Subject: Six-axis arm for our machine-loading cells

Hello,

We build small loading cells and sell them from our catalogue to job shops and technical colleges. We need a compact six-axis handling arm that takes parts in and out of a lathe or mill. We expect to sell 400 a year. Our own cabinet drives it, from single-phase 220 V, with 2200 W of motor power in all.

It should carry 8 kg at a reach of 0.7 m, measured to the wrist centre. The load's centre may lie up to 50 mm in front of the tool flange, or 50 mm off its axis. Allow for 240 N at the flange, downward or sideways, when the arm starts, stops or is bumped. It must swing at least 150° to each side, make a half turn with its load in one second, and come back to a point within ±0.05 mm.

The last 300 mm of the arm, with the wrist straight, must pass through a loading slot 160 mm wide. Nothing may hang off it to snag there. Chips and coolant mist are normal, so we ask for IP54. Two people install it, so keep it under 50 kg.

It bolts upright to our pedestal with four M12 screws on a 170 mm square. Grippers fit the ISO 9409-1-31.5-4-M5 face, and need two 4 mm air lines and a 24 V signal connection near the wrist.

When power fails the arm must hold its load, and it must know its position when power returns, even after routine servicing. If any axis overruns at full speed, our customer should replace a small part, not a main section of the arm.

We can pay about €9,000 an arm, without the cabinet.

Regards,
Purchasing, loading cells

---

**1. Start from the arm held straight out**

I set J2 395 mm above the floor and 35 mm ahead of J1. The upper arm is 340 mm. The forearm is 325 mm long and lies 40 mm above J3. Reach to the wrist centre is 35 + 340 + √(325² + 40²) = 702 mm. The flange is 105 mm further on, 772 mm from J2.

With the load 50 mm beyond the flange, J2 carries 78.5 N × 0.822 m = 65 Nm of payload. I estimate another 61 Nm for the links, to be confirmed by weighing. The 240 N case gives 240 × 0.772 + 61 = 246 Nm.

| Axis | Holding, Nm | Rated | At 240 N, Nm | Peak |
|---|---|---|---|---|
| J1 | 0 | 120 | 194 | 300 |
| J2 | 126 | 135 | 246 | 330 |
| J3 | 53 | 63 | 119 | 135 |
| J4 | 13 | 16 | 26 | 34 |
| J5 | 13 | 16 | 26 | 37 |
| J6 | 4 | 7.8 | 6.5 (at the flange's rim) | 23 |

**2. Gears without backlash, motors from a catalogue**

±0.05 mm at 772 mm is 0.22 arcminutes. A planetary gear with 3 arcminutes of play would let the flange wander 0.67 mm. I use strain-wave gears, each with its own crossed-roller output bearing.

Frameless motors would shorten the joints, but each would need its own housing, brake and encoder fitted. The price favours complete servos: two of 750 W, one of 400 W and three of 100 W, 2200 W together. Each has a spring brake. J2's holds 3.2 × 80 = 256 Nm at the joint.

Ratios are 80:1, but 50:1 at J4, behind a 28:40 belt, and 100:1 at J5. J2's motor gives 2.39 × 80 = 191 Nm before losses, so the 135 Nm rating needs 71% efficiency. J5 at 360°/s turns its motor at 60 × 100 = 6000 rpm, which is that motor's limit.

**3. Where the motors go, so that the arm passes the slot**

- **J5:** a motor on the axis would end 29 + 18.5 + 88 = 135.5 mm from the centreline, and the slot allows 80. I lay the motor across the forearm, 99 mm behind the axis, and drive the gear by belt. The forearm is then 133 mm wide over its cable-tie pad.
- **J3:** a motor on the axis would end more than 210 mm out. It sits 160 mm below the joint instead, behind a belt, under a cover whose face lies 124 mm from the centreline.
- **J2:** here the axis is the best place. A flat gear (52 mm), an adapter (8 mm) and the motor (126 mm) fit in line, from the shoulder's drive cheek through the upper arm's barrel. No belt is needed.
- **J1 and J4:** the cables need the middle, so both gears are hollow and their motors stand beside them.

**4. Forks with a drive cheek and a cable cheek**

J2, J3 and J5 are held on both sides. The gear alone sets the axis. Opposite it, a ball bearing sits on a hollow steel stub. The stub has 0.3 mm of play in its cheek and is tightened last, so machining errors between the cheeks don't load the gear.

Bolt circles must carry the peaks by friction. J2's output is loaded most: 330 Nm on Ø72 is 9.2 kN, or 1.15 kN on each of eight M6 screws. Whether they grip isn't shown: preload and head pressure have to be worked out.

**5. Cables inside, from foot to wrist**

An outside loom would catch in the slot. The harness climbs through J1, loops round J2 and J3 inside the cable cheeks, and passes J4 in a 15.5 mm sleeve. The eight lines there fill half that bore, so they can twist.

At J5 the J6 motor's two flat leads wind like a clock spring in a nylon cassette, with 380 mm of each free to move. Air and signal lines end on top of the forearm. The air fittings stand 11.5 mm proud there, and a tube bent forward at 10 mm radius reaches 11.5 + 10 + 2 = 23.5 mm. Left bare, they would be the first thing to meet the slot's edge. Two nylon runners, 26 mm high with sloping ends, therefore flank the outlets, and the gripper's lines leave forward between them. Over the runners the forearm is 126 mm high.

Battery-backed absolute encoders keep the position. A second battery socket takes the new cell before the old one comes out.

**6. Stops that spend a cheap part**

I estimate 127 J at J1, 100 J at J2 and 43 J at J3, at full speed and reach. A rigid stop would pass that into the castings, so one replaceable piece yields at each of these axes:

- J1: a steel dog bends about 4 mm; 127 J / 4 mm = 32 kN.
- J2: a soft aluminium slug crushes 6.5 mm; about 15 kN.
- J3: a smaller slug crushes 4.5 mm; about 10 kN.

Polyurethane pads take slow run-ins. At J1 they touch at about 171°.

**7. Sand-cast links**

The upper arm cut from solid would start as a block of 192 × 166 × 488 mm, or 42 kg. Die-casting tools for this many large pieces are hard to recover at 400 arms a year. Sand casting in A356 needs only patterns and core boxes, and gives closed, hollow links.

Walls are mostly 6 mm in base, shoulder and upper arm, 5 mm in elbow and forearm. The process asks for 1.3° draft, at least 2 mm of stock on machined faces and openings that support the cores. Many of those openings then serve for assembly and service.

**8. Keeping mist out**

Covers sit on 1 mm rubber gaskets squeezed to 0.8 mm. The flat plates clamp metal to metal, with 1.2 mm foam in 0.8 mm rebates. Lip seals close the turning seams at J1 and J4.

**Making**

- Links, covers and elbow cap: sand cast, machined, painted.
- Adapters, input covers and gear pulleys: turned 6061. J2 drive disc: turned 7075.
- Stubs, J3 input shaft and tool flange: turned C45.
- Stop dogs, striker and collars: 42CrMo4, milled or turned, zinc plated.
- Motor plates and cable brackets: laser-cut S235, some bent.
- Plates and slugs: laser-cut aluminium.
- Cassette and outlet guard: sintered PA12, with no mould to pay for.
- Bought: motors, gears, belts, motor pulleys, bearings, seals, connectors, screws.

**Assembly and service**

1. Fit seal and stop dog to the base. Screw the J1 gear under the shoulder, lower both onto the base, then add motor and belt from below.
2. Lower the upper arm into the shoulder and hang it on the loose stub. Slide in the J2 drive, then tighten the stub.
3. Do the same with the elbow and J3 drive; add the J3 motor and belt.
4. Build forearm, wrist and cassette on the bench. Push the forearm into the elbow and screw it through the rear opening, then add the J4 motor and belt.
5. Thread, tie and plug the harness; fit the plates; set the zeros with pins and gauges; fit the covers last, since the three pin ports lie behind them.

The J3, J4 and J5 belts are reached behind covers. Each links its joint to the brake, so before one comes off, the gripper is emptied and the forearm and wrist parked hanging straight down, where they can't drop. A loop in the base lets the rear plate come back 100 mm.

**Check against the brief**

- 8 kg, with the stated load offsets: to be tested. On estimated link masses J2 is closest to its rating, at 126 of 135 Nm. If weighing puts the links above 70 Nm there, they must be lightened or the J2 gear enlarged.
- Reach 0.7 m: met, 702 mm.
- 240 N at the flange: shown for static joint torque only; J3 is closest, at 119 of 135 Nm. The links' own inertia in starts and stops must still be added. Strength and deflection of the links are to be tested.
- 150° each side: met, 170°.
- Half turn in 1 s: to be tested. With about 9 kg·m² at J1, 300 Nm gives 0.16 s of ramp and about 0.8 s in all.
- ±0.05 mm: to be tested.
- 160 mm slot: met, 133 mm; the forearm and wrist reach back more than 300 mm.
- Nothing to snag: met only in part. The arm's own cables run inside, and runners guard the air and signal outlets, but the gripper's tubes must be tied to the forearm's pad. Before release the signal plug's height between the runners and the lines' slack at the wrist have to be tried in the slot.
- IP54: to be tested.
- Under 50 kg: to be weighed. My sum by link, which the specification carries, is 42.3 kg.
- Pedestal and tool faces: met, four Ø13 holes on 170 mm and the ISO face.
- Air and signal: met, two 4 mm fittings and an M12 socket.
- 220 V, 2200 W: met.
- Holding without power: met by brake rating on every axis: J2 256 Nm for 126, J3 120 for 53, J4 23 for 13, J5 32 for 13, J6 26 for 4.
- Position kept: to be tested; the battery-backed encoders and second socket provide for power cuts and cell changes. Missed after a belt change: the encoders sit on the motors, so that joint's zero must be set again. Avoiding this takes encoders at the joints of J1, J3, J4 and J5.
- Overrun: to be tested at J1 to J3. The spent part is small, but changing the J1 dog or a J3 slug means taking that joint apart. Missed at J4 and J5, which have only software limits. Before release each needs a replaceable yielding stop; the energies and the room have to be worked out, and some travel may be lost. J6 needs none: its flange can turn on without striking anything, and none of the arm's cables cross it, so only the gripper's own lines would wind up.
- €9,000: not costed; quotes have to be added up before release. Catalogue servos, sand castings and mould-free nylon parts serve it.

The model still lacks the yielding stops at J4 and J5, and the joint encoders at J1, J3, J4 and J5.

Three more weak spots stay open. The J1 belt can be changed only with the arm off its pedestal, unless the base gets a hatch for it. Four gears need housings made to order, so their ratings and price must be confirmed. The closed links have no fan, so motor temperature must be measured.

For purchasing: can your customers accept taking J1 or J3 apart to change a spent stop piece, and unbolting the arm to change the J1 belt?

design.py (build123d, millimetres) builds the pieces and their assembly, and ends with product, the parts list, where each made piece names the folder of its shop programs. Its other words: bodies: what moves as one, the first standing still; joins: how the copies of a body hold; joints: a tree, each at 0 in the pose drawn; couples: gears, screws, belts and cables; cables: drawn only; order: each copy with the way it comes from, and how far; show: about six seconds of the product at work; stands: false if it is held, hung or bolted down; mounted: what a wall, door or bench holds; carries: the load of its use; yearly: how many are made in a year; spec: the ratings, loads, sizes and flows of such a product; drives: what moves each axis; tools: tool points with their payload. Part 1 of 5:

FILE: design.py
"""Six-axis handling arm, 8 kg at 0.7 m. The forearm points along -x; drives lie in the -y cheeks, cables in the +y cheeks."""

import math
from bisect import bisect
from functools import cache
from itertools import accumulate
from types import SimpleNamespace as Sizes

from build123d import *


# ---------------------------------------------------------------- Axes
J2_AHEAD, J2_HEIGHT = 35, 395
UPPER_ARM, ELBOW_OFFSET, FOREARM, FLANGE_REACH = 340, 40, 325, 105
WRIST_TILT, J5_SWING = 19, 120
DRIVE, IDLE = -1, 1  # the two sides of each fork
SIDES = (DRIVE, IDLE)

# ---------------------------------------------------------------- Shop practice
DRAFT, STOCK, PRINT = 1.3, 2, 30  # casting draft, machining stock, length of a core print
LEAD, SLIP, TIGHT, DRILL_POINT = 0.5, 0.04, 0.02, 140  # lead-in chamfer; clearance off a spigot; interference at a bearing; carbide drills
WIDE_SLIP = 0.1  # clearance in milled seats, and where a pilot sets no axis
SEAM, GASKET, SQUEEZED = 1, 1, 0.8  # gap at a turning seam; a cover's rubber gasket free, and under its M3 screws at 0.8 Nm
FOAM, REBATE = 1.2, 3.2  # a plate's foam gasket, which lies in a rebate so wide and as deep as SQUEEZED: the plate clamps on metal
FLOAT = 0.5  # end play of an idle bearing on its stub, and of the J3 input shaft's inner bearing in its seat: the other bearing locates
STUB_PLAY = 0.3  # of a stub in its cheek: its bearing centres it on the gear's axis, and it is screwed tight last
ZERO_PIN, ZERO_PORT, ZERO_SLOT = 3, 5, 4  # at zero a pin passes cheek and link (J2, J3, J5), or a gauge lies in two slots (J1, J4) or in slot and tool pin hole (J6)
PITCH = {3: 0.5, 4: 0.7, 5: 0.8, 6: 1, 8: 1.25, 12: 1.75}
CLEARANCE = {3: 3.4, 4: 4.5, 5: 5.5, 6: 6.6, 12: 13}
COUNTERBORE = {3: 6.5, 4: 8, 5: 10, 6: 11, 12: 26}  # at M12, for an ISO 7089 washer
HEAD = {3: 5.5, 4: 7, 5: 8.5, 6: 10}  # ISO 4762
HEXAGON = {3: 2.5, 4: 3, 5: 4, 6: 5}
BOLTS = 8  # screws on a gear's bolt circle
CORD, GROOVE, DOWEL, DOWEL_LENGTH, DOWEL_OUT = 1.5, 1.2, 3, 10, 4  # O-ring cord and groove; ISO 2338 pins
DOWEL_SLOT = 4  # length of the radial slot that takes a gear's dowel: the pilot centres, and the dowel only clocks

# ---------------------------------------------------------------- Bought units
# Servo motors with IEC-style square faces. Key: width, height over the shaft's centre (DIN 6885), length.
# At J2 and J6 the shaft stands in the gear's grease: these two have a shaft seal. They and J3's are shut in, and have flying leads (power, encoder) in place of sockets.
MOTOR_750 = Sizes(side=80, corner=102, pcd=90, m=6, pilot=70, pilot_high=3, flange=9, body=72, brake=(70, 32), encoder=(46, 22), shaft=19, shaft_long=35, key=(6, 12, 22), end_m=6, socket=9, seal=(22, 35, 7), leads=(6, 4), band=0)
MOTOR_400 = Sizes(side=60, corner=80, pcd=70, m=5, pilot=50, pilot_high=3, flange=7, body=68, brake=(54, 30), encoder=(42, 22), shaft=14, shaft_long=30, key=(5, 9, 20), end_m=5, leads=(5, 4), band=0)
MOTOR_100 = Sizes(side=40, corner=54, pcd=46, m=4, pilot=30, pilot_high=2.5, flange=5, body=50, brake=(34, 20), encoder=(30, 18), shaft=8, shaft_long=22, key=(3, 5.2, 14), end_m=3, socket=4, seal=(11, 17, 4), leads=(1.6, 1.6), band=8)  # its leads are flat bands
# Hollow strain-wave units: the flange is the output, the ring is fixed. z runs from the output face to the input.
GEAR_1 = Sizes(flange=142, thick=24, pcd=132, m=5, out_spigot=110, ring=115, ring_pcd=100, length=46, spigot=90, spigot_high=3, spline=81, shaft=47, hollow=36, shaft_end=66, sleeve=(34, 30, 85), sleeve_pcd=56, sleeve_flange=64, pulley_pcd=41.5, oring=114)
GEAR_4 = Sizes(flange=80, thick=16, pcd=73, m=3, out_spigot=60, ring=64, ring_pcd=54, length=36, spigot=44, spigot_high=3, spline=43, shaft=25, hollow=19, shaft_end=55.5, sleeve=(17.5, 15.5, 58), sleeve_pcd=34, sleeve_flange=42, pulley_pcd=0, oring=63)
# Open-backed units, in housings made to the robot maker's order: the nose holds the output bearing, the flange is at the input end, but at J6 it is at the output end.
# In each the output and its bearing (disc) stand ahead of the cup
GEAR_2 = Sizes(flange=126, thick=42, pcd=117, m=5, nose=107, length=52, output=92, disc=24, out_pcd=72, out_m=6, out_count=8, out_deep=14, spigot=40, spigot_high=3, spline=101, recess=102, oring=106, held=True, adapter=8)
GEAR_3 = Sizes(flange=107, thick=10, pcd=96, m=5, nose=86, length=46, output=58, disc=12, out_pcd=38, out_m=6, out_count=7, out_deep=10.5, spigot=20, spigot_high=3, spline=62, recess=66, oring=74, held=True)
GEAR_5 = Sizes(flange=72, thick=5.5, pcd=65, m=3, nose=58, length=18.5, output=42, disc=9, out_pcd=27, out_m=4, out_count=6, out_deep=8.5, spigot=14, spigot_high=2, spline=43, recess=44, oring=52, held=False, shaft=8, shaft_end=30.5)
GEAR_6 = Sizes(flange=67, thick=11, pcd=59, m=3, nose=50, length=34, output=51, lip=6, disc=10.5, out_pcd=46.4, out_m=3, out_count=8, out_deep=5, spigot=20, spigot_high=3, spline=36, sunk=2, oring=37, adapter=7.5)
# HTD belts and pulleys: pitch, teeth, how far the tips lie under the pitch circle, the groove, the belt's width, back and teeth, the first groove's place in steps.
H5M, H3M = Sizes(bottom=1.6, deep=2.2, flare=6, edge=0.48), Sizes(bottom=0.95, deep=1.3, flare=15, edge=0.3)  # ISO 13050 grooves
BELT_1 = Sizes(pitch=5, motor=36, gear=36, under=0.57, groove=H5M, width=15, back=1.7, tooth=2, phase=0, centres=65)
BELT_3 = Sizes(pitch=5, motor=36, gear=36, under=0.57, groove=H5M, width=9, back=1.7, tooth=2, phase=0, centres=160)
BELT_4 = Sizes(pitch=3, motor=28, gear=40, under=0.38, groove=H3M, width=6, back=1.2, tooth=1.1, phase=0.5, centres=44.6)
BELT_5 = Sizes(pitch=3, motor=40, gear=40, under=0.38, groove=H3M, width=6, back=1.2, tooth=1.1, phase=0.5, centres=99)
BELT_PLANE = {80: 21, 60: 23.5, 40: 17.5}  # from a motor's face, by its size
# Motor plates, in the motor's frame: outline, and the screws whose slots tension the belt.
PLATE_1 = Sizes(motor=MOTOR_750, thick=6, m=6, screws=[(-57, 66), (-15, 52)], outline=[(-58, -66, 10), (-13, -52, 10), (33, -33, 10), (33, 33, 10), (-13, 52, 10), (-58, 66, 10)], relief=(-BELT_1.centres, 24))
PLATE_3 = Sizes(motor=MOTOR_400, thick=5, m=5, screws=[(-2, 39), (-36, 39)], outline=[(-40, -39, 7.5), (0, 0, 46.5), (-40, 39, 7.5)], relief=None)
PLATE_4 = Sizes(motor=MOTOR_100, thick=4, m=4, screws=[(-11, 29), (11, 29)], outline=[(-16, -29, 6), (16, -29, 6), (16, 29, 6), (-16, 29, 6)], relief=None)
BELT_TRAVEL = 4
# Idle cheeks: ball bearing (bore, outside, width), the hollow stub that carries it, and the angle of its zero pin.
STUB_2 = Sizes(bearing=(80, 100, 10), bore=70, face=72, seat=84, pilot=102, flange=124, thick=5, pcd=113, m=5, count=6, zero=240)
STUB_3 = Sizes(bearing=(60, 78, 10), bore=50, face=64.5, seat=76, pilot=80, flange=98, thick=4, pcd=89, m=4, count=6, zero=240)
STUB_5 = Sizes(bearing=(35, 47, 7), bore=27, face=33, seat=42, pilot=48, flange=64, thick=3, pcd=56, m=3, count=4, zero=0)
INPUT_BEARING, J5_INPUT_BEARING = (12, 24, 6), (8, 16, 5)  # one in the input cover and one in the gear's output, with the cam between them
SEAL_1, SEAL_3, SEAL_4, SEAL_5 = (142, 156, 7), (15, 24, 5), (80, 90, 5), (8, 12, 3)
# Plug pairs on flying leads: width, height and length, the side of their key, and amps a pole. No two under one cover fit each other.
PLUG_KINDS = {"Large": Sizes(size=(15, 12, 40), key=1, amps=16, grams=5, colour="white"), "Medium": Sizes(size=(12, 10, 30), key=1, amps=10, grams=3, colour="orange"),
              "Small": Sizes(size=(10, 8, 26), key=1, amps=3, grams=1.5, colour="green"), "Coded": Sizes(size=(10, 8, 26), key=-1, amps=3, grams=1.5, colour="black")}

# ---------------------------------------------------------------- Hard stops but for the two buttons at J2
# Polyurethane takes a slow run-in. At full speed and reach one renewable piece gives way, and so limits the force on all the others.
# J1, 127 J: the dog in the base's rim bends some 4 mm at 28 to 35 kN. It meets a steel striker in the shoulder that bears 45 kN, whose foot presses its pocket with 210 MPa.
# J2, 100 J with the rotor: a button crushes a soft aluminium slug in the cheek by 6.5 mm at 12 to 18 kN. That is 180 MPa at the edge of its socket, and 500 MPa in its neck.
# J3, 43 J with the rotor: a dog in the idle cheek crushes a slug in the elbow's track by 4.5 mm at 7.5 to 12 kN; the drive alone gives 2.7. That is 150 MPa in the dog's window, and 4.3 kN on a screw.
# A356-T6 bears about 280 MPa in a hole. The axes come to rest 5 (J2) and 7 degrees (J3) past their ranges, before their links meet.
# Blocks: the foot (long, wide, thick), the dog (along, across, high), its corners and its offset, the screws' size, spacing and grip.
STOP_BLOCK = Sizes(foot=(44, 14, 10), dog=(10, 10, 12), corner=0.5, offset=2, m=6, apart=30, grip=3.8)
STRIKER = Sizes(foot=(44, 14, 12), dog=(12, 14, 13), corner=0.5, offset=0, m=6, apart=30, grip=5.8)
J3_BLOCK = Sizes(foot=(36, 12, 6), dog=(13, 9, 19), corner=4, offset=0, m=5, apart=26, grip=6)
# Slugs: length, width, the radii of the back and of a hollow face, and how far the button follows.
SLUG, SLUG_2, SLUG_3 = 8, Sizes(long=26, wide=14, back=8.5, face=9, stroke=8), Sizes(long=18, wide=9, back=5.5, face=0)
BUFFER, J1_BUFFER, J3_BUFFER, STOP_MARGIN = 2, 10, 8, 0.5  # thickness and diameters of the polyurethane pads; degrees from a range's end to its stop

# ---------------------------------------------------------------- Base (origin on the floor)
BASE_D, BASE_HIGH, WALL = 200, 215, 6
BASE_BLEND = 6  # where the column meets the rear box and the foot
FOOT, FOOT_HIGH, FOOT_CORNER, FOOT_BOLTS = 204, 20, 22, 170
FOOT_PINS, FOOT_PIN = [(-90, 62), (-90, -62)], 8
BOX_BACK, BOX_HALF, BOX_LOW, BOX_TOP, BOX_CORNER = 140, 65, 6, 194, 5
HATCH_RIM, HATCH_INSET, REAR_PLATE = 13, 7, 6
BOX_POCKET = 84  # beside the deck the box is cored out round the column, as far forward as this
J1_FACE, DECK, COLLAR = 228, 10, 10  # output face of the J1 gear; thickness of deck and seal collar
J1_MOTOR_FACE = 135
WELL = [(0, 0, 84), (100, -35, 12), (100, 35, 12)]  # opening in the foot
WELL_RIM, BOTTOM_PLATE = 12, 2
WELL_SCREWS = [(-78, 45), (0, 90), (75, 65)]
STOP_1_RADIUS, STRIKER_RADIUS = 88, 85  # their dogs meet at 171 degrees
ZERO_BLOCK, ZERO_SEAT = (10, 12, 10), 102
BASE_PLUG_AT = (97, 18, 160)  # a blanked mounting hole: seat, x, z
BRACKET_POSTS, BASE_EARTH, BUNDLE_EDGE = (-66, 12), (-58, 36), -11.2  # under the deck
CONNECTOR_HIGH, CONNECTOR_SCREWS, CONNECTOR_WINDOW = 53, (103, 32), (82, 35)  # size 16B panel cut-out
BULKHEAD, BULKHEAD_FLANGE, INSERT = (93, 43, 28), (113, 4), (77, 34, 9)
HOOD, HOOD_TOP, SIGNAL_GLAND = 62, (90, 40), (-26, 22, 33, 13)  # gland: place, across flats, length, cable
POWER_GLAND, SCREEN_BAR = (24, 30, 33, 18), (50, 1.5, 8)  # M25, behind the other; the bars of the insert's earth frame
AIR_INLETS, EARTH_AT = [(-36, 96), (36, 96)], (0, 96)
BOARD, BOARD_HIGH, BOARD_SCREWS, STANDOFF = (96, 40, 1.6), 130, (88, 32), 12
BATTERY_HIGH, BATTERY_SCREWS = 165, 70

# ---------------------------------------------------------------- Shoulder (origin on J2)
# Rows: place along the link, the section's two edges, half width, fullness of its sides and of its faces.
SHOULDER_ROWS = [(-184, -65, 135, 100, 2, 2), (-179, -65, 135, 100, 2, 2), (-155, -66, 135, 104, 2.1, 2.2), (-125, -68, 131, 114, 2.6, 3.5),
                 (-85, -76, 116, 127, 3.7, 7), (-40, -84, 96, 133, 4.8, 14), (0, -87, 87, 134, 5, 20)]
SHOULDER_GAP, SHOULDER_SEAM, CHEEK_WALL, GAP_BLEND = 75, 94, 7, 18
SHOULDER_NOTCH = [(-100, -117, 25), (62, -207, -100), (190, -110, 25), (150, 100, 25), (-110, 100, 25)]
SHOULDER_COVER = [(0, 0, 95), (-25, -65, 50), (5, -127, 20), (75, -127, 20), (66, -85, 50)]
SHOULDER_OPENING = [(0, 0, 76), (-10, -70, 42), (10, -113, 18), (70, -113, 18), (55, -80, 40)]
SHOULDER_SCREW_RADIUS, SHOULDER_SCREW_ANGLES = 80, (7, 90, 173)
SHOULDER_MID_SCREWS, SHOULDER_LOW_SCREWS = [(-55, -79), (96, -79)], [(0, -136), (80, -136)]
SHOULDER_SEATS = (118, 100, 114)
SHOULDER_THREADS = (7.5, 7.5, 6)  # depths under the top, low and side screws; a stop's relief lies behind a side screw
SADDLE_PLUG_AT = (-7, -18, -118.5)  # a blanked mounting hole, on a boss in the floor of the fork
SLING_PAD, SLING_HIGH, SLING_FACE, SLING_HOLES = (38, 16), 232, 110, 22
J2_FACE, DISC_SEAT, DISC_D, DISC_PCD, DISC_PILOT, DISC_RIM, DISC_TOP, DISC_GRIP = 116, 88, 150, 141, 132, 6, 10, 4
SKIRT_BORE = BASE_D - 2 * WALL
STOP_2_RADIUS, STOP_2_SPREAD, J2_RANGE = 100, 13.5, (-130, 100)
STOP_D, STOP_HIGH, STOP_SLEEVE = 14, 11, (18, 10)  # a J2 stop's collar and its polyurethane sleeve
STOP_SPIGOT, STOP_BOSS, STOP_RIB = (18, 30), (32, 41), (8, 26)  # it stands in a bored socket, in a boss on a rib across the arm
COVER_WALL, COVER_BOSS, COVER_FIT, COVER_COUNTERBORE = 4, 10, 0.5, 7
TIE_PAD, TIE_HOLES, TIE_HIGH = (26, 10), 16, 3
SHOULDER_TIE, UPPER_TIE, FOREARM_TIE = (4, 30), (5, 334), (76, 26)
# Tongues that the harness is tied to: sheet, width, waist, from its root to the tie, and length
CHEEK_TONGUE, BASE_TONGUE, ELBOW_TONGUE, J4_TONGUE, LEAD_TONGUE, UPPER_PLUG_TONGUE, J6_PLUG_TONGUE = (
    Sizes(t=t, wide=wide, waist=waist, tie=tie, long=tie + 5.5) for t, wide, waist, tie in ((2, 20, 15, 12), (3, 20, 15, 22), (2, 12, 9, 60), (2, 11, 8, 33), (2, 12, 9, 31), (2, 12, 9, 39), (2, 12, 9, 49)))
TIE, SMALL_TIE, BRACKET_HOLES, BRACKET_BAR, BUNDLE_HALF = (4.8, 1.2), (2.5, 1), 52, 14, 8.3  # cable ties' width and thickness; half the bundle's thickness in the cheeks
SHOULDER_BRACKET, SHOULDER_EARTH = (22, -72, 90), (-20, -92)  # x, z and seat

# ---------------------------------------------------------------- Upper arm (origin on J2)
BARREL_R, BARREL_FACE, ARM_HALF, ARM_EDGE = 83, 68, 72, 13
CHEEK_LEAN, KNEE_R, CHEEK_R, WAIST = 7, 60, 65, (-295, 178, -250)
UPPER_GAP, UPPER_SEAM, UPPER_HALF, UPPER_COVER_EDGE, UPPER_RIM, UPPER_SEAT = 67, 96, 124, 16, 10, 114
UPPER_NOTCH = [(-85, 245, 20), (15, 163, -60), (115, 197, 20), (100, 420, 20), (-85, 420, 20)]
UPPER_SCREW_INSET, KNEE_FLARE = 6.5, 14
SCOOP_TIP, SCOOP_LEAN, SCOOP_R = (-45, 170), 8, 100  # the hollow under the fork, which the forearm dips into
J3_RANGE, STOP_3_RADIUS, STOP_3_ANGLE = (-60, 198), 50, 120  # the J3 stop's dog runs in a track of the elbow, from slug to slug
J3_FACE, J3_MOTOR_FACE, J3_WALL = 47, 87, 5
INPUT_COVER, INPUT_HUB, INPUT_LIP, CIRCLIP = 4, (34, 11.5), 1.5, (25.2, 1.2)
INPUT_KEY, INPUT_PULLEY = (4, 2.5, 8), (18, 2, 11)  # DIN 6885 key: width, seat depth, length; hub across and long, face width
CABLE_WINDOW = 72
UPPER_BRACKET, UPPER_EARTH = (11, 252, 80), (-36, 272)  # x, z and seat
UPPER_PLUGS = {"Power 2": (42, "Large"), "Power 3": (22, "Medium"), "Encoder 2": (-22, "Small"), "Encoder 3": (-36, "Coded")}  # along that bracket

# ---------------------------------------------------------------- Elbow (origin on J3)
ELBOW_ROWS = [(-97, -10, 90, 50, 2, 2), (-93, -10, 90, 50, 2, 2), (-82, -20, 91, 53, 2.4, 2.6), (-68, -40, 92, 58, 3.3, 4.2), (-52, -57, 93, 61, 4, 6.5), (-32, -66, 93, 62, 4.6, 9), (-13, -68, 92, 62, 5, 10)]
ELBOW_NOSE, ELBOW_WALL, ELBOW_BOSS, ELBOW_HALF, ELBOW_HUB = -93, 5, 60, 64.5, 13
CAP_SEAT, CAP_HALF, CAP_RIM, CAP_OPENING, CAP_SCREWS, CAP_SCREW_SEAT = 25, 44, 6, (37, 57), (31, 63), 29
J4_FACE, J4_DECK, J4_MOTOR_FACE = -104, 7, -35
ELBOW_PADS = [(-68, -53, 12, 97), (-44, -18, 16, 99)]  # zeroing lug and levelling pad: from, to, half width, top as cast
ELBOW_BRACKET, ELBOW_BRACKET_HOLES, ELBOW_EARTH = (19, -29.5), (-7.5, 12), -28  # on posts under the J4 motor
CHIN_PLUG, ELBOW_PLUG = (-66, -34), (-66, 62)  # blanked mounting holes; the gears are greased for life

# ---------------------------------------------------------------- Forearm (origin at the wrist centre)
FOREARM_ROWS = [(235, -50, 50, 50, 2, 2), (231, -50, 50, 50, 2, 2), (190, -50, 50, 54.5, 2.3, 2.7), (140, -50, 50, 63.5, 3.2, 5.5), (85, -50, 50, 65.5, 4.4, 10), (0, -47, 47, 65, 5, 13)]
FOREARM_WALL, FOREARM_GAP, FOREARM_SEAM, FOREARM_COVER_WALL, FOREARM_BLEND = 5, 35.5, 45, 3.5, 14
FOREARM_NOTCH = [(-70, -60, 20), (80, -78, 20), (141, 0, -75), (80, 78, 20), (-70, 60, 20)]
FOREARM_COVER = [(0, 0, 56), (110, 0, 56), (160, 0, 38), (194, 0, 16)]
FOREARM_OPENING = [(0, 0, 37), (112, 0, 38), (170, 0, 22)]
FOREARM_FRONT_SCREWS, FOREARM_REAR_SCREWS, FOREARM_SEATS = [(-42, 0), (8, 39.5), (8, -39.5), (78, 42), (78, -42)], [(155, 32), (155, -32), (201, 0)], (54, 48)
FOREARM_LANDS = [*((p, 3.7) for p in FOREARM_FRONT_SCREWS[1:3]), *((p, 4.5) for p in FOREARM_REAR_SCREWS[:2])]  # bosses that stand into the opening
J5_FACE, J5_MOTOR_FACE, J5_GRIP, J4_WALL = 29, 37, 3.3, 8
J5_COVER, J5_HUB, J5_SPIGOT, J5_RELIEF = 2, (20, 6), 2.3, (37.3, 51.5)  # the input cover, and its room in the belt cover
PLUG_BRACKET, PLUG_BRACKET_HOLES, FOREARM_EARTH = (48, 26, STUB_5.seat), 9, (135, -24, 41)  # x, z and seat
TOOL_PLATE, TOOL_PLATE_AT, TOOL_PLATE_SEAT, TOOL_PLATE_SCREWS, TOOL_WINDOW = (60, 46, 3), 146, 47, 50, (38, 36)
AIR_OUTLETS, SIGNAL_AT = [(-9, 9), (9, 9)], (-6, -9)
GUARD = Sizes(runner=[(-47, 3, 3), (37, 3, 3), (10, 22, 4), (-18, 22, 4)], half=32, wall=4, bar=(10, 4), grip=2)  # a runner's side view, from the tool plate's middle; the bars' width and thickness

# ---------------------------------------------------------------- Wrist (origin at its centre, flange toward -x)
WRIST_ROWS = [(-83, -40, 40, 40, 2, 2), (-76, -40, 40, 40, 2, 2), (-63, -38.5, 38.5, 36.5, 2, 2), (-46, -38, 38, 33, 2.5, 2.7), (-22, -40, 40, 33, 4, 6), (0, -42, 42, 33, 6, 9)]
WRIST_FRONT, WRIST_WALL, WRIST_ROOM, WRIST_COLLAR = -78, 4.5, (21.5, 24), (8, 10)  # the collar round the threads, and its taper
RING_D, RING_STEP, RING_SPIGOT, RING_PCD, RING_SCREWS, RING_SEAT = 82, 76, 65, 73, 12, -84
RING_PILOT, RING_NECK = 14, 56  # length of the spigot; behind it the ring narrows to the motor
RING_CORD, RING_CHAMFER = 1, 1.4  # an O-ring round the spigot, squeezed 15% in the wrist's chamfer
TOOL_D, TOOL_THICK = 54, 9
TOOL_PCD, TOOL_SPIGOT, TOOL_RECESS, TOOL_PIN = 31.5, (40, 4), 20, (5, 7)  # ISO 9409-1-31.5-4-M5: spigot h8, recess and pin hole H7

# ---------------------------------------------------------------- Lead cassette at J5
# The J6 motor's two flat leads rise through a drum that turns with the wrist, and wind like a clock spring in a smooth tray on the forearm; they touch no metal.
# Each has 380 mm in the chamber, which lasts for 150 degrees each way. Only that length moves, and it bends at 13 to 31 mm, 8 times its thickness and more.
SADDLE = Sizes(front=-12, back=5, half=11.5, top=23, tie=-2.7)  # it is tied on the motor, and carries the drum
DRUM_D, DRUM_FOOT, DRUM_SCREWS, RISERS, LEAD_OUT = 25, 3.3, (1.4, 8), (7, 9), 5.7  # where the two bands rise, and the corner that they leave by
CHAMBER, CHAMBER_FLOOR, CHAMBER_TOP, CASSETTE_WALL, CASSETTE_PLAY = 32.5, 49.4, 58, 1.2, 0.5
DRUM_RELIEF = (33.5, 60.5)  # radius and floor of the lid's room in the cable cover
GATE, TRAY_FOOT, TRAY_SCREWS, TRAY_GRIP = (15, 2.2), (39, 10), 9, 6  # radius and width of the tray's two ways out; place and width of its foot
TAPPING = Sizes(d=2.9, length=9.5, head=(5.5, 2.4), pilot=2.2)  # ISO 7049


# ---------------------------------------------------------------- Places: z points out of the face
def side(s, y, x=0, z=0):
    return Location(Plane((x, s * y, z), (1, 0, 0), (0, s, 0)))


def end(s, x, y=0, z=0):
    return Location(Plane((x, y, z), (0, 1, 0), (s, 0, 0)))


def level(s, z, x=0, y=0):
    return Location(Plane((x, y, z), (1, 0, 0), (0, 0, s)))


def polar(r, angle):
    return r * math.cos(math.radians(angle)), r * math.sin(math.radians(angle))


def ring(place, pcd, count=BOLTS):
    """A bolt circle, clear of the dowel on its x axis; an odd count leaves a whole step to it."""
    odd = count % 2
    return [place * Pos(*polar(pcd / 2, (k + (1 + odd) / 2) * 360 / (count + odd))) for k in range(count)]


def pairs(place, points):
    """Each point and its mirror image in the place's x axis."""
    return [place * Pos(u, s * v) for u, v in points for s in (1, -1)]


def grid(place, u, v):
    return pairs(place, [(u / 2, v / 2), (-u / 2, v / 2)])


def up(places, h):
    return [p * Pos(0, 0, h) for p in places]


def back(place, h=0):
    """The place h along its axis, facing the other way."""
    return place * Pos(0, 0, h) * Rot(180, 0, 0)


def behind(places, h=0):
    return [back(p, h) for p in places]


def dowel_at(place, pcd):
    return [place * Pos(pcd / 2, 0)]


def holding(place, pcd):
    """Two screws that keep a gear on its adapter or cover until the drive is in its seat."""
    return pairs(place, [(0, pcd / 2)])


def foot_screws(place, block):
    return [place * Pos(k * block.apart / 2, 0) for k in (-1, 1)]


def zero_pin(place, stub):
    return [place * Pos(*polar(stub.pcd / 2, stub.zero))]


AT_J2 = Pos(-J2_AHEAD, 0, J2_HEIGHT)
AT_J3 = AT_J2 * Pos(0, 0, UPPER_ARM)
AT_J5 = AT_J3 * Pos(-FOREARM, 0, ELBOW_OFFSET)
AT_WRIST = AT_J5 * Rot(0, -WRIST_TILT, 0)
KNEE = (polar(BELT_3.centres, CHEEK_LEAN - 90)[0], UPPER_ARM + polar(BELT_3.centres, CHEEK_LEAN - 90)[1])
CHEEK = [(*KNEE, KNEE_R), (0, UPPER_ARM, CHEEK_R)]
BEAM = [(0, 0, BARREL_R), (*KNEE, KNEE_R + 1), (0, UPPER_ARM, CHEEK_R + 1), WAIST]
CAP_MIDDLE = sum(ELBOW_ROWS[-1][1:3]) / 2
FOREARM_BACK = FOREARM + ELBOW_NOSE - SEAM

# Gears (z toward the input) and motors (z along the shaft, x away from their gear), each in its link's frame
J1_GEAR, J1_MOTOR = level(-1, J1_FACE), level(1, J1_MOTOR_FACE, BELT_1.centres)
J2_GEAR = side(IDLE, -J2_FACE)
J2_MOTOR = back(J2_GEAR, GEAR_2.length + GEAR_2.adapter)
J3_GEAR, J3_MOTOR = side(DRIVE, J3_FACE), side(DRIVE, J3_MOTOR_FACE, *KNEE) * Rot(0, 0, CHEEK_LEAN - 90)
J4_GEAR, J4_MOTOR = end(1, J4_FACE, 0, ELBOW_OFFSET), end(-1, J4_MOTOR_FACE, 0, ELBOW_OFFSET - BELT_4.centres) * Rot(0, 0, 90)
J5_GEAR, J5_MOTOR = side(DRIVE, J5_FACE), side(DRIVE, J5_MOTOR_FACE, BELT_5.centres)
J6_GEAR = end(1, TOOL_THICK - FLANGE_REACH)
J6_MOTOR = back(J6_GEAR, GEAR_6.length + GEAR_6.adapter)
IN_UPPER, IN_SHOULDER, IN_FOREARM = Pos(0, 0, UPPER_ARM), AT_J2.inverse(), Pos(FOREARM, 0, -ELBOW_OFFSET)  # from the elbow's, the base's and the elbow's frame

DECK_TOP = J1_FACE - GEAR_1.length
REAR_FACE = end(1, BOX_BACK)
BOX_MIDDLE, BOX_HIGH = (BOX_LOW + BOX_TOP) / 2, BOX_TOP - BOX_LOW
REAR_POINTS = [(i * (BOX_HALF - HATCH_INSET - abs(j)), BOX_MIDDLE + j * (BOX_HIGH / 2 - HATCH_INSET)) for i in (-1, 0, 1) for j in (-1, 0, 1) if i or j]
REAR_SCREWS = [REAR_FACE * Pos(*p) for p in REAR_POINTS]
BOTTOM_SCREWS = pairs(level(-1, BOX_LOW), WELL_SCREWS)
STOP_1 = level(1, BASE_HIGH, STOP_1_RADIUS) * Rot(0, 0, 90)
STRIKER_AT = IN_SHOULDER * level(-1, J1_FACE + 2, -STRIKER_RADIUS) * Rot(0, 0, 90)
STOP_3 = back(side(IDLE, STUB_3.seat) * Rot(0, 0, STOP_3_ANGLE) * Pos(STOP_3_RADIUS, 0) * Rot(0, 0, 90))
TRACK, SLUG_3_REACH = (2 * SLUG_3.back, SLUG + LEAD), SLUG_3.long - SLUG_3.back  # width and depth; from the centre of its end to the slug's face
TRACK_ENDS = [STOP_3_ANGLE - limit - way * (STOP_MARGIN + math.degrees((J3_BLOCK.dog[0] / 2 + BUFFER + SLUG_3_REACH) / STOP_3_RADIUS)) for limit, way in zip(J3_RANGE[::-1], (1, -1))]
SLUGS_3 = [side(IDLE, ELBOW_HALF - TRACK[1]) * Rot(0, 0, a) * Pos(STOP_3_RADIUS, 0) * Rot(0, 0, way * (90 + math.degrees(SLUG_3_REACH / 2 / STOP_3_RADIUS))) for a, way in zip(TRACK_ENDS, (1, -1))]
STOP_2_ENDS = [(90 + STOP_2_SPREAD - J2_RANGE[0] + STOP_MARGIN, -1), (90 - STOP_2_SPREAD - J2_RANGE[1] - STOP_MARGIN, 1)]  # where a button touches its slug, and the way back
STOP_2_CRUSH = math.degrees(SLUG_2.stroke / STOP_2_RADIUS)
SLUGS_2 = [side(DRIVE, -SHOULDER_GAP - LEAD - SLUG) * Rot(0, 0, a) * Pos(STOP_2_RADIUS, 0) * Rot(0, 0, way * (90 - STOP_2_CRUSH / 2)) * Pos(SLUG_2.back - SLUG_2.long - SLUG_2.face, 0) for a, way in STOP_2_ENDS]
SCOOP = Pos(SCOOP_TIP[0], 0, SCOOP_TIP[1]) * Rot(0, SCOOP_LEAN, 0) * Pos(-SCOOP_R, 0)
STOPS_2 = [side(IDLE, ARM_HALF, *polar(STOP_2_RADIUS, 90 + k * STOP_2_SPREAD)) for k in (-1, 1)]
ZERO_AT = end(-1, -ZERO_SEAT, 0, BASE_HIGH - ZERO_BLOCK[2] / 2)
BASE_PLUG, SADDLE_PLUG = side(IDLE, *BASE_PLUG_AT), Pos(*SADDLE_PLUG_AT)
POST_FACE = level(-1, J1_MOTOR_FACE + PLATE_1.thick)
BRACKET_SCREWS, BASE_EARTH_AT = pairs(POST_FACE, [BRACKET_POSTS]), POST_FACE * Pos(BASE_EARTH[0], -BASE_EARTH[1])
SHOULDER_EARTH_AT = side(IDLE, SHOULDER_BRACKET[2], *SHOULDER_EARTH)
UPPER_EARTH_AT = side(IDLE, UPPER_BRACKET[2], *UPPER_EARTH)
ELBOW_BRACKET_AT = end(1, J4_MOTOR_FACE - PLATE_4.thick, *ELBOW_BRACKET) * Rot(0, 0, 90)
ELBOW_BRACKET_SCREWS = pairs(ELBOW_BRACKET_AT, [ELBOW_BRACKET_HOLES])
ELBOW_EARTH_AT = end(1, J4_MOTOR_FACE - PLATE_4.thick, ELBOW_EARTH, ELBOW_BRACKET[1] + ELBOW_BRACKET_HOLES[0])
FOREARM_EARTH_AT = side(DRIVE, FOREARM_EARTH[2], *FOREARM_EARTH[:2])
PLUG_BRACKETS = [side(IDLE, PLUG_BRACKET[2], PLUG_BRACKET[0], k * PLUG_BRACKET[1]) for k in (1, -1)]
PLUG_BRACKET_SCREWS = [place * Pos(x, 0) for place in PLUG_BRACKETS for x in (0, PLUG_BRACKET_HOLES)]
ELBOW_PLUGS = [end(-1, CHIN_PLUG[0], 0, CHIN_PLUG[1]), side(IDLE, 53, *ELBOW_PLUG)]
TRAY_AT, DRUM_AT, SADDLE_AT = (side(DRIVE, -y) for y in (CHAMBER_TOP, CHAMBER_TOP + CASSETTE_WALL, SADDLE.top))  # each is drawn from its top inward
TRAY_SEAT = side(IDLE, STUB_5.seat, TRAY_FOOT[0]) * Rot(0, 0, 90)
TRAY_HOLES = [TRAY_SEAT * Pos(k * TRAY_SCREWS, 0) for k in (-1, 1)]
CAP_FACE = end(1, CAP_SEAT, 0, CAP_MIDDLE)
CAP_PLACES = grid(CAP_FACE, 2 * CAP_SCREWS[0], 2 * CAP_SCREWS[1])
TOOL_FACE = level(1, TOOL_PLATE_SEAT, TOOL_PLATE_AT)
TOOL_SCREWS = [TOOL_FACE * Pos(k * TOOL_PLATE_SCREWS / 2, 0) for k in (-1, 1)]
SHOULDER_SCREWS = ([polar(SHOULDER_SCREW_RADIUS, a) for a in SHOULDER_SCREW_ANGLES], SHOULDER_LOW_SCREWS, SHOULDER_MID_SCREWS)
FOREARM_SCREWS = (FOREARM_FRONT_SCREWS, FOREARM_REAR_SCREWS)


def upper_screws():
    """Eight round the oblong cover: one at each end, and three down each side."""
    top, low = ([Vector(x, z) + Vector(*polar(r - UPPER_SCREW_INSET, CHEEK_LEAN + a)) for a in angles] for (x, z, r), angles in zip(CHEEK[::-1], ((15, 165, 90), (-12, 192, 270))))
    return [(p.X, p.Y) for p in top + low + [(p + q) / 2 for p, q in tangents(CHEEK, UPPER_SCREW_INSET)]]


def cover_places(s, groups, heights):
    return [[side(s, y, x, z) for x, z in points] for points, y in zip(groups, heights)]


def bracket_screws(place):
    return [place * Pos(k * BRACKET_HOLES / 2, 0) for k in (-1, 1)]


BRACKETS = [side(IDLE, y, x, z) for x, z, y in (SHOULDER_BRACKET, UPPER_BRACKET)]


# ---------------------------------------------------------------- Outlines and bodies
def tangents(circles, inset=0):
    """The straight runs of a band laid anticlockwise round circles (x, y, r); a negative r is a hollow."""
    discs = [(Vector(x, y), r - inset) for x, y, r in circles]
    runs = []
    for (a, ra), (b, rb) in zip(discs, discs[1:] + discs[:1]):
        out = Vector(*polar(1, math.degrees(math.atan2(b.Y - a.Y, b.X - a.X) - math.acos((ra - rb) / (b - a).length))))
        runs.append((a + out * ra, b + out * rb))
    return runs


def outline(circles, inset=0):
    if len(circles) == 1:
        x, y, r = circles[0]
        return Face(Wire.make_circle(r - inset, Plane((x, y, 0))))
    runs, edges = tangents(circles, inset), []
    for (p, q), (after, _) in zip(runs, runs[1:] + runs[:1]):
        edges += [Edge.make_line(p, q), Edge.make_tangent_arc(q, q - p, after)]
    return Face(Wire(edges))


def corners(u0, u1, v0, v1, r):
    return [(u0 + r, v0 + r, r), (u1 - r, v0 + r, r), (u1 - r, v1 - r, r), (u0 + r, v1 - r, r)]


def oblong(u, v, r, x=0, y=0):
    return corners(x - u / 2, x + u / 2, y - v / 2, y + v / 2, r)


def stadium(long, wide, x=0, y=0):
    return [(x - (long - wide) / 2, y, wide / 2), (x + (long - wide) / 2, y, wide / 2)]


def both(circles):
    """An outline that is symmetric about x, from the circles on that axis."""
    return circles + circles[-2:0:-1]


def seen(circles, s):
    """An (x, z) outline as it lies on the face that looks toward that side."""
    return circles if s == DRIVE else [(x, -z, r) for x, z, r in circles[::-1]]


def prism(place, circles, height, inset=0, taper=0, edge=0):
    face = outline(circles, inset)
    solid = Solid.extrude_taper(face, (0, 0, height), taper) if taper else Solid.extrude(face, (0, 0, height))
    return place * (solid.fillet(edge, solid.faces().sort_by(Axis.Z)[-1].edges()) if edge else solid)


def pad(circles, s, y0, y1, inset=0, edge=0, taper=DRAFT):
    """An (x, z) outline drawn out from y0 to y1 on one side, with draft."""
    return prism(side(s, y0), seen(circles, s), y1 - y0, inset, taper, edge)


def slab(circles, half, inset=0, edge=0):
    """The same to both sides of the parting plane."""
    one = pad(circles, DRIVE, 0, half, inset, edge)
    return one.fuse(one.mirror(Plane.XZ))


def rod(place, d, z0, z1):
    return place * Solid.make_cylinder(d / 2, abs(z1 - z0), Plane((0, 0, min(z0, z1))))


def brick(x0, x1, y0, y1, z0, z1):
    return Solid.make_box(abs(x1 - x0), abs(y1 - y0), abs(z1 - z0), Plane((min(x0, x1), min(y0, y1), min(z0, z1))))


def chamfered(points):
    """A section of (diameter, z) corners; a third number chamfers that corner."""
    flat, out = [Vector(p[0] / 2, p[1]) for p in points], []
    for k, p in enumerate(points):
        ends = (flat[k - 1], flat[(k + 1) % len(flat)]) if len(p) > 2 else ()
        out += [flat[k] + (q - flat[k]).normalized() * p[2] for q in ends] or [flat[k]]
    return [(2 * q.X, q.Y) for q in out]


def half_section(points):
    return Face(Wire.make_polygon([(d / 2, 0, z) for d, z in chamfered(points)]))


def spun(place, points):
    return place * Solid.revolve(half_section(points), 360, Axis.Z)


def section(s, u0, u1, half, full_side, full_face):
    """A link's outline across X at s, in four quarters. Fullness 2 is an ellipse; the sides lean in from the parting by the draft."""
    a, lean = (u1 - u0) / 2, math.tan(math.radians(DRAFT)) * half * min(1, 4 * (full_face - 2))
    turns = [k * math.pi / 600 for k in range(1, 300)]
    fine = [Vector(a, 0), *(Vector((a - lean * (rise := math.sin(t) ** (2 / full_face))) * math.cos(t) ** (2 / full_side), half * rise) for t in turns), Vector(0, half)]
    legs = [q - p for p, q in zip(fine, fine[1:])]
    run = [0, *accumulate(leg.length + a * math.radians(leg.get_angle(last)) / 4 for leg, last in zip(legs, legs[:1] + legs))]
    spots = [(bisect(run, at := run[-1] * k / 10) - 1, at) for k in range(1, 10)]
    points = [fine[0], *(fine[i] + legs[i] * ((at - run[i]) / (run[i + 1] - run[i])) for i, at in spots), fine[-1]]
    ways = [Vector(-lean, half).normalized() * (points[1] - points[0]).length, Vector(-1, 0) * (points[-1] - points[-2]).length]
    return Wire([Edge.make_spline([Vector(s, (u0 + u1) / 2 + i * p.X, j * p.Y) for p in points[::i * j]], [Vector(0, i * w.X, j * w.Y) * i * j for w in ways[::i * j]],
                                  parameters=list(range(len(points))), scale=False) for i, j in ((1, 1), (-1, 1), (-1, -1), (1, -1))])


def even(rows, count=11):
    """Rows at even steps, on curves that pass through the given ones and never overshoot them."""
    steps = [abs(b[0] - a[0]) for a, b in zip(rows, rows[1:])]
    rates = [[(v - u) / h for u, v in zip(a, b)] for a, b, h in zip(rows, rows[1:], steps)]
    slopes = [rates[0], *([2 * p * q / (p + q) if p * q > 0 else 0 for p, q in zip(a, b)] for a, b in zip(rates, rates[1:])), [rates[-1][0], *(r / 4 for r in rates[-1][1:])]]
    out = []
    for i in range(count):
        s, k = i * sum(steps) / (count - 1), 0
        while k < len(steps) - 1 and s > steps[k]:
            s, k = s - steps[k], k + 1
        t, h = s / steps[k], steps[k]
        out.append([(1 + 2 * t) * (1 - t) ** 2 * a + t * (1 - t) ** 2 * h * p + t * t * (3 - 2 * t) * b + t * t * (t - 1) * h * q for a, b, p, q in zip(rows[k], rows[k + 1], slopes[k], slopes[k + 1])])
    return out


def skin(rows, at, wall=0):
    """A link lofted through its rows; the last section swings round its own middle and closes it. With wall: the room inside."""
    rows = even(rows)
    slope = lambda k, i: (rows[min(k + 1, len(rows) - 1)][i] - rows[max(k - 1, 0)][i]) / (2 * (rows[1][0] - rows[0][0]))
    thick = lambda k, i: wall * (math.hypot(1, slope(k, i)) if k < len(rows) - 1 else 1)
    rows = [(r[0], r[1] + thick(k, 1), r[2] - thick(k, 2), r[3] - thick(k, 3), *r[4:]) for k, r in enumerate(rows)]
    wires = [section(*r) for r in rows]
    s, middle = rows[-1][0], (rows[-1][1] + rows[-1][2]) / 2
    axis = Axis((s, middle, 0), (0, 0, math.copysign(1, rows[0][0] - s)))
    trunk = [f for f in Solid.make_loft(wires).faces() if abs(f.center().X - s) > 1e-3]
    barrel = [Shell.revolve(Wire([e]), 180, axis).face() for e in wires[-1].edges() if e.center().Y > middle]
    return at * Solid(Shell(trunk + barrel)).fix()


STANDING, LYING = Plane((0, 0, 0), (0, 0, 1), (0, 1, 0)), Plane((0, 0, 0), (1, 0, 0), (0, -1, 0))

# ---------------------------------------------------------------- Machined features: each cuts the part being built, and is noted for its programs
FEATURES = []


def cut(name, kind, places, tool, **sizes):
    add([place * tool for place in places], mode=Mode.SUBTRACT)
    FEATURES.append(Sizes(name=name, kind=kind, places=places, **sizes))


def point(d):
    return d / 2 / math.tan(math.radians(DRILL_POINT / 2))


def milled(name, places, circles, stock, inset=0, rim=None):
    """A flat within an outline. rim: only so wide a band of it holds metal."""
    cut(name, "flat", places, prism(Pos(), circles, stock, inset), circles=[(x, y, r - inset) for x, y, r in circles], stock=stock, rim=rim)


def bored(name, place, d, depth, cored, above=0, lead=LEAD, fit=True):
    """A round seat, opened out from a cored hole, with a lead-in."""
    mouth = [(d + 2 * lead, 0), (d, -lead)] if lead else [(d, above)]
    cut(name, "bore", [place], spun(Pos(), [(0, mouth[0][1]), *mouth, (d, -depth), (0, -depth)]), d=d, depth=depth, cored=cored, above=above, lead=lead, fit=fit)


def drilled(name, places, d, depth, above=0):
    cut(name, "drill", places, spun(Pos(), [(0, above), (d, above), (d, -depth), (0, -depth - point(d))]), d=d, depth=depth, above=above)


def spotfaced(name, places, d, above):
    cut(name, "spot", places, rod(Pos(), d, 0, above), d=d, above=above)


def counterbored(name, places, m, grip, above, d=None):
    spotfaced(name, places, d or COUNTERBORE[m], above)
    drilled(name, places, CLEARANCE[m], grip + 0.2)


def tapped(name, places, m, depth, through=False, pitch=None):
    pitch = pitch or PITCH[m]
    depth += 2 * pitch * through
    core, deep = m - pitch, depth + 2 * pitch
    cut(name, "tap", places, spun(Pos(), [(0, 0), (m, 0), (m, -depth), (core, -depth), (core, -deep), (0, -deep - point(core))]), m=m, pitch=pitch, d=core, thread=depth, depth=deep, above=0)


def reamed(name, places, d, depth):
    pilot, deep = d - 0.2, depth + 0.6
    cut(name, "ream", places, spun(Pos(), [(0, 0), (d, 0), (d, -depth), (pilot, -depth), (pilot, -deep), (0, -deep - point(pilot))]), size=d, d=pilot, reamed=depth, depth=deep, above=0)


def dowel_slot(place, pcd, depth):
    """As wide as the dowel, H7, and pointing at the pilot."""
    cut("dowel slot", "slot", dowel_at(place, pcd), prism(Pos(0, 0, -depth), stadium(DOWEL_SLOT, DOWEL), depth), long=DOWEL_SLOT, wide=DOWEL, depth=depth)


def tracked(name, place, radius, wide, depth, first, last):
    """A round-ended track along an arc."""
    at = lambda r, angle, ahead=0: Vector(*polar(r, angle)) + Vector(*polar(ahead, angle + 90))
    out, inner, middle = radius + wide / 2, radius - wide / 2, (first + last) / 2
    runs = [(at(out, first), at(out, middle), at(out, last)), (at(out, last), at(radius, last, wide / 2), at(inner, last)),
            (at(inner, last), at(inner, middle), at(inner, first)), (at(inner, first), at(radius, first, -wide / 2), at(out, first))]
    cut(name, "track", [place], Solid.extrude(Face(Wire([Edge.make_three_point_arc(*run) for run in runs])), (0, 0, -depth)), radius=radius, wide=wide, depth=depth, first=first, last=last)


def zero_slot(place, long, depth):
    """Along the place's x axis; the place lies on its floor."""
    milled("zero slot", [place], stadium(long, ZERO_SLOT), depth)


def standing(name, place, circles, height):
    """A boss that is left standing when the stock round it is milled away."""
    add(prism(place, circles, height))
    FEATURES.append(Sizes(name=name, kind="boss", places=[place], circles=circles, height=height))


def turned(points):
    """The turned blank, about z."""
    revolve(half_section(points), Axis.Z)
    FEATURES.append(Sizes(name="contour", kind="turn", points=chamfered(points)))


def grooved(name, d, z0, z1):
    cut(name, "groove", [Pos()], rod(Pos(), d, z0, z1), d=d, z0=z0, z1=z1)


def keyway(wide, to, z0, z1):
    cut("keyway", "keyway", [Pos()], brick(0, to, -wide / 2, wide / 2, z0, z1), wide=wide, to=to, z0=z0, z1=z1)


def disc(r, x=0, y=0):
    return [(x, y, r)]


# ================================================================ Castings: an outside, less a core, then machined
# All are sand cast in A356
HATCH = corners(HATCH_RIM - BOX_HALF, BOX_HALF - HATCH_RIM, BOX_LOW + HATCH_RIM, BOX_TOP - HATCH_RIM, 6)
TOOL_OPENING = oblong(*TOOL_WINDOW, 6)


def rebate(name, place, opening, stock=0):
    milled(f"rebate for the {name} gasket", [place * Pos(0, 0, -SQUEEZED)], opening, SQUEEZED + stock, -REBATE, rim=REBATE + 2)


def stop_boss(place, block, posts, web=0):
    """What is cast round a stop block's foot, and under its screws; a web joins each post to the wall beside it."""
    long, wide, thick = block.foot
    post = [(0, 0, 7), (0, web, 7)] if web else disc(7)
    return [prism(back(place), stadium(long + 10, wide + 8), thick + 5, taper=DRAFT), *(prism(p, post, thick + posts) for p in up(foot_screws(place, block), -thick - posts))]


def stop_pocket(place, block, stock=0):
    (long, wide, thick), floor = block.foot, place * Pos(0, 0, -block.foot[2])
    milled("stop pocket", [floor], stadium(long + WIDE_SLIP, wide + WIDE_SLIP), thick + stock)
    tapped("stop", foot_screws(floor, block), block.m, 2 * block.m)

@cache
def base_outside():
    r = BASE_D / 2
    ends = slab(corners(-150, 160, -2 * STOCK - 0.5, BASE_HIGH + 2 * STOCK + 0.5, 5), r + 5)
    reach, lean = FOOT / 2 - FOOT_CORNER, (FOOT / 2 - FOOT_CORNER) * math.tan(math.radians(DRAFT))
    plan = [(reach, -reach, FOOT_CORNER), (reach + lean, 0, FOOT_CORNER), (reach, reach, FOOT_CORNER)]
    foot = prism(Pos(0, 0, -10), plan + [(-x, -y, c) for x, y, c in plan], FOOT_HIGH + 20)
    cove = Pos(0, 0, FOOT_HIGH - 1 + BASE_BLEND) * (rod(Pos(), BASE_D + 2 * BASE_BLEND - 1, -BASE_BLEND - 2, -0.5) - Solid.make_torus(r + BASE_BLEND, BASE_BLEND))
    with BuildPart() as part:
        add(rod(Pos(), BASE_D, -10, BASE_HIGH + 10))
        add(slab(corners(r / 2, BOX_BACK + 2 * STOCK, BOX_LOW - STOCK - 1, BOX_TOP + 1, BOX_CORNER), BOX_HALF, edge=3))
        fillet(part.edges(Select.NEW), BASE_BLEND)
        add(foot & slab(corners(-150, 160, -20, FOOT_HIGH + 1.5, 5), r + 5))  # drafted foot
        add(foot & cove)
        add(slab([(-ZERO_SEAT + 2, BASE_HIGH - 2, 4.5), (-ZERO_SEAT + 2, BASE_HIGH - 12, 4.5), (-r + 4, BASE_HIGH - 34, 3), (-r + 6, BASE_HIGH - 2, 3)], 9, edge=2))
        add(ends, mode=Mode.INTERSECT)
    return part.part


@cache
def base_prints():
    well = prism(Pos(0, 0, -PRINT - 5), WELL, PRINT + 5 + FOOT_HIGH + 1) & slab(corners(-150, 160, -PRINT, 60, 5), BASE_D / 2)
    neck = rod(Pos(), SEAL_1[1] - 2 * STOCK - 1, BASE_HIGH - COLLAR - 1, BASE_HIGH + 2 * PRINT) & slab(corners(-150, 160, 150, BASE_HIGH + PRINT, 5), BASE_D / 2)
    hatch = slab(corners(BOX_BACK - 20, BOX_BACK + PRINT, BOX_LOW + HATCH_RIM, BOX_TOP - HATCH_RIM, 6), BOX_HALF - HATCH_RIM, edge=5)
    return [well, neck, hatch]


@cache
def base_core():
    inside, under, seat, hole = BASE_D - 2 * WALL, DECK_TOP - DECK, GEAR_1.ring + 4, GEAR_1.spigot - 2 * STOCK - 1
    with BuildPart() as part:
        add(spun(Pos(), [(0, FOOT_HIGH - 4), (inside, FOOT_HIGH - 4, 3), (inside, under + 1, 4), (seat - 3, under + 1), (seat - 6, under - STOCK), (hole, under - STOCK), (hole, DECK_TOP + STOCK),
                         (seat, DECK_TOP + STOCK), (seat + 6, DECK_TOP - 2), (inside, DECK_TOP - 2, 4), (inside, BASE_HIGH - COLLAR - 1, 4), (0, BASE_HIGH - COLLAR - 1)]))
        add(slab(corners(40, BOX_BACK - 8, BOX_LOW + 9, under - 3, 6), BOX_HALF - WALL, edge=5))
        add(slab(corners(BOX_POCKET, BOX_BACK - 9, under - 30, BOX_TOP - WALL, 6), BOX_HALF - WALL - 1, edge=5) - rod(Pos(), BASE_D + 2, 0, BASE_HIGH))
        add([rod(p, 16, PLATE_1.thick - STOCK, under - J1_MOTOR_FACE + 3) for p in pairs(J1_MOTOR, PLATE_1.screws)], mode=Mode.SUBTRACT)
        add([rod(p, 14, 0, -20) for p in BOTTOM_SCREWS[4:]] + [rod(BASE_PLUG, 14, 0, -12)], mode=Mode.SUBTRACT)
        add(stop_boss(STOP_1, STOP_BLOCK, 17), mode=Mode.SUBTRACT)
        add([rod(p, 12, STOCK, POST_FACE.position.Z - under - 3) for p in (*BRACKET_SCREWS, BASE_EARTH_AT)] + [rod(p, 10, 0, -12) for p in REAR_SCREWS], mode=Mode.SUBTRACT)
        add(base_prints())
    return part.part


def make_base():
    floor, top, under = level(-1, 0), level(1, BASE_HIGH), level(-1, DECK_TOP - DECK)
    posts = pairs(back(J1_MOTOR, PLATE_1.thick), PLATE_1.screws)
    bolts = grid(level(1, FOOT_HIGH - 2), FOOT_BOLTS, FOOT_BOLTS)
    with BuildPart() as part:
        add(base_outside())
        add(base_core(), mode=Mode.SUBTRACT)
        milled("foot", [floor], oblong(FOOT + 10, FOOT + 6, 12), 5, rim=58)
        milled("recess for the bottom plate", [level(-1, BOX_LOW)], WELL, BOX_LOW, -WELL_RIM - 1, rim=WELL_RIM + 2)
        rebate("bottom", level(-1, BOX_LOW), WELL)
        milled("screw seat under the deck", [under], disc(GEAR_1.ring / 2 + 0.5), STOCK + 0.5, rim=18)
        milled("motor posts", posts, disc(8.5), STOCK + 0.5)
        tapped("motor plate", posts, PLATE_1.m, 13)
        milled("bracket and earth posts", [*BRACKET_SCREWS, BASE_EARTH_AT], disc(7), STOCK + 0.5)
        tapped("bracket and earth", [*BRACKET_SCREWS, BASE_EARTH_AT], 4, 9)
        tapped("bottom plate", BOTTOM_SCREWS, 4, 7.5)
        drilled("floor bolts", grid(floor, FOOT_BOLTS, FOOT_BOLTS), CLEARANCE[12], FOOT_HIGH + 1)
        reamed("floor pins", [floor * Pos(*p) for p in FOOT_PINS], FOOT_PIN, 10)
        milled("top rim", [top], disc(BASE_D / 2 + 8), 5, rim=34)
        bored("seal seat", top, SEAL_1[1], SEAL_1[2] + 1, SEAL_1[1] - 2 * STOCK - 1)
        bored("seal shoulder", top * Pos(0, 0, -SEAL_1[2] - 1), SEAL_1[1] - 4, 4, SEAL_1[1] - 2 * STOCK - 1, lead=0, fit=False)
        milled("gear seat", [level(1, DECK_TOP)], disc(GEAR_1.ring / 2 + 5), STOCK + 0.5, rim=21)
        bored("gear pilot", level(1, DECK_TOP), GEAR_1.spigot, DECK + 1, GEAR_1.spigot - 2 * STOCK - 1)
        drilled("gear screws", ring(level(1, DECK_TOP), GEAR_1.ring_pcd), CLEARANCE[GEAR_1.m], DECK + LEAD)
        stop_pocket(STOP_1, STOP_BLOCK)
        milled("rear face", [REAR_FACE], oblong(2 * BOX_HALF + 6, BOX_HIGH + 8, 12, 0, BOX_MIDDLE), 2 * STOCK + 0.5, rim=20)
        rebate("rear", REAR_FACE, HATCH)
        tapped("rear plate", REAR_SCREWS, 4, 7.5)
        spotfaced("floor bolts", bolts, COUNTERBORE[12], 4)
        milled("channel for the zero block", [ZERO_AT], oblong(ZERO_BLOCK[1] + SLIP, 26, 3), 4)
        tapped("zero block", [ZERO_AT], 3, 8)
        spotfaced("blanked hole", [BASE_PLUG], 9, 3)
        tapped("blanked hole", [BASE_PLUG], 4, 7.5)
    return part.part


def stop_reliefs(grown=0):
    """Pockets in the idle cheek that the J2 buttons run into; each ends in the bed of a slug."""
    r = STOP_SLEEVE[0] / 2
    track = lambda a, way: [(*polar(STOP_2_RADIUS + 1, a - way * STOP_2_CRUSH), r + 2), (*polar(STOP_2_RADIUS + 1.5, a + way * 15), r + 2.5), (*polar(STOP_2_RADIUS - 0.5, a + way * 32), r + 4)][::way]
    beds = [prism(place * Pos(0, 0, -grown), [(0, 0, SLUG_2.back), (SLUG_2.long, 0, SLUG_2.back)], 30, -grown - WIDE_SLIP, -DRAFT) for place in SLUGS_2]
    return [pad(track(a, way), IDLE, ARM_HALF - 20, ARM_HALF + STOP_HIGH + 2 + grown, -grown - 0.5) for a, way in STOP_2_ENDS] + beds


@cache
def shoulder_skin(wall=0):
    return skin(SHOULDER_ROWS, STANDING, wall)


@cache
def shoulder_outside():
    low = BASE_HIGH + SEAM - J2_HEIGHT
    with BuildPart() as part:
        add(shoulder_skin())
        add(slab(corners(-150, 200, low - 2 * STOCK - 0.5, 150, 5), 140), mode=Mode.INTERSECT)
        add([pad(SHOULDER_COVER, s, SHOULDER_SEAM + STOCK, 140, STOCK, taper=-DRAFT) for s in SIDES], mode=Mode.SUBTRACT)
        add([pad(stadium(*SLING_PAD, J2_AHEAD, SLING_HIGH - J2_HEIGHT), s, 90, SLING_FACE + STOCK) for s in SIDES])
        add(slab(corners(J2_AHEAD - BASE_D / 2 - 6, J2_AHEAD - BASE_D / 2 + 4, low + 4, low + 22, 3), 7, edge=2))  # zeroing lug
    return part.part


@cache
def shoulder_prints():
    low = BASE_HIGH + SEAM - J2_HEIGHT
    skirt = rod(Pos(J2_AHEAD, 0, low), SKIRT_BORE, -2 * PRINT, 0) & slab(corners(-150, 200, low - PRINT, 0, 5), BASE_D / 2)
    return [slab(SHOULDER_NOTCH, SHOULDER_GAP, edge=GAP_BLEND), *stop_reliefs(), skirt,
            *(pad(SHOULDER_OPENING, s, SHOULDER_SEAM - 2, SHOULDER_SEAM + PRINT) - [rod(side(s, 0, *p), 12, 0, 140) for p in SHOULDER_MID_SCREWS] for s in SIDES)]


@cache
def shoulder_core():
    floor, inside, low = SHOULDER_GAP + CHEEK_WALL, SKIRT_BORE, BASE_HIGH + SEAM
    hole = GEAR_1.out_spigot - 2 * STOCK - 1
    with BuildPart() as part:
        add(shoulder_skin(WALL))
        add(brick(-100, 150, -floor - 4, floor + 4, J1_FACE + DECK - J2_HEIGHT, -95), mode=Mode.INTERSECT)
        add(slab(SHOULDER_NOTCH, floor, -WALL, GAP_BLEND + WALL), mode=Mode.SUBTRACT)
        add([pad(SHOULDER_OPENING, s, floor, SHOULDER_SEAM - 2, -0.5) for s in SIDES])
        add([rod(side(s, 0, *p), 12, floor - 10, 140) for s in SIDES for p in SHOULDER_MID_SCREWS] + stop_reliefs(4), mode=Mode.SUBTRACT)
        add([rod(side(s, 0, *p), 9, floor, SHOULDER_SEAM) for s in SIDES for p in SHOULDER_LOW_SCREWS], mode=Mode.SUBTRACT)
        add([rod(side(DRIVE, 0), DISC_D + 10, floor - 1, DISC_SEAT + STOCK), rod(side(IDLE, 0), STUB_2.flange + 2, floor - 1, STUB_2.seat + STOCK)], mode=Mode.SUBTRACT)
        add([rod(p, 8, -12, STOCK) for p in bracket_screws(BRACKETS[0])] + [rod(SHOULDER_EARTH_AT, 9, -12, STOCK)], mode=Mode.SUBTRACT)
        add([rod(side(s, 0), d - 2 * STOCK - 1, SHOULDER_GAP - 5, SHOULDER_SEAM) for s, d in ((DRIVE, DISC_PILOT), (IDLE, STUB_2.pilot))])
        add(spun(IN_SHOULDER, [(0, low - 1), (inside, low - 1), (inside, J1_FACE + 2, 3), (GEAR_1.flange + 10, J1_FACE + 2), (GEAR_1.flange + 4, J1_FACE - STOCK), (hole, J1_FACE - STOCK), (hole, J1_FACE + DECK + 2), (0, J1_FACE + DECK + 2)]))
        add(stop_boss(STRIKER_AT, STRIKER, 24, 8), mode=Mode.SUBTRACT)
        add(prism(back(STRIKER_AT, 1), stadium(*STRIKER.foot[:2]), STRIKER.foot[2] + 1 - STOCK, STOCK, DRAFT))
        add(shoulder_prints())
        add(rod(SADDLE_PLUG, 8.5, 0, -13), mode=Mode.SUBTRACT)
    return part.part
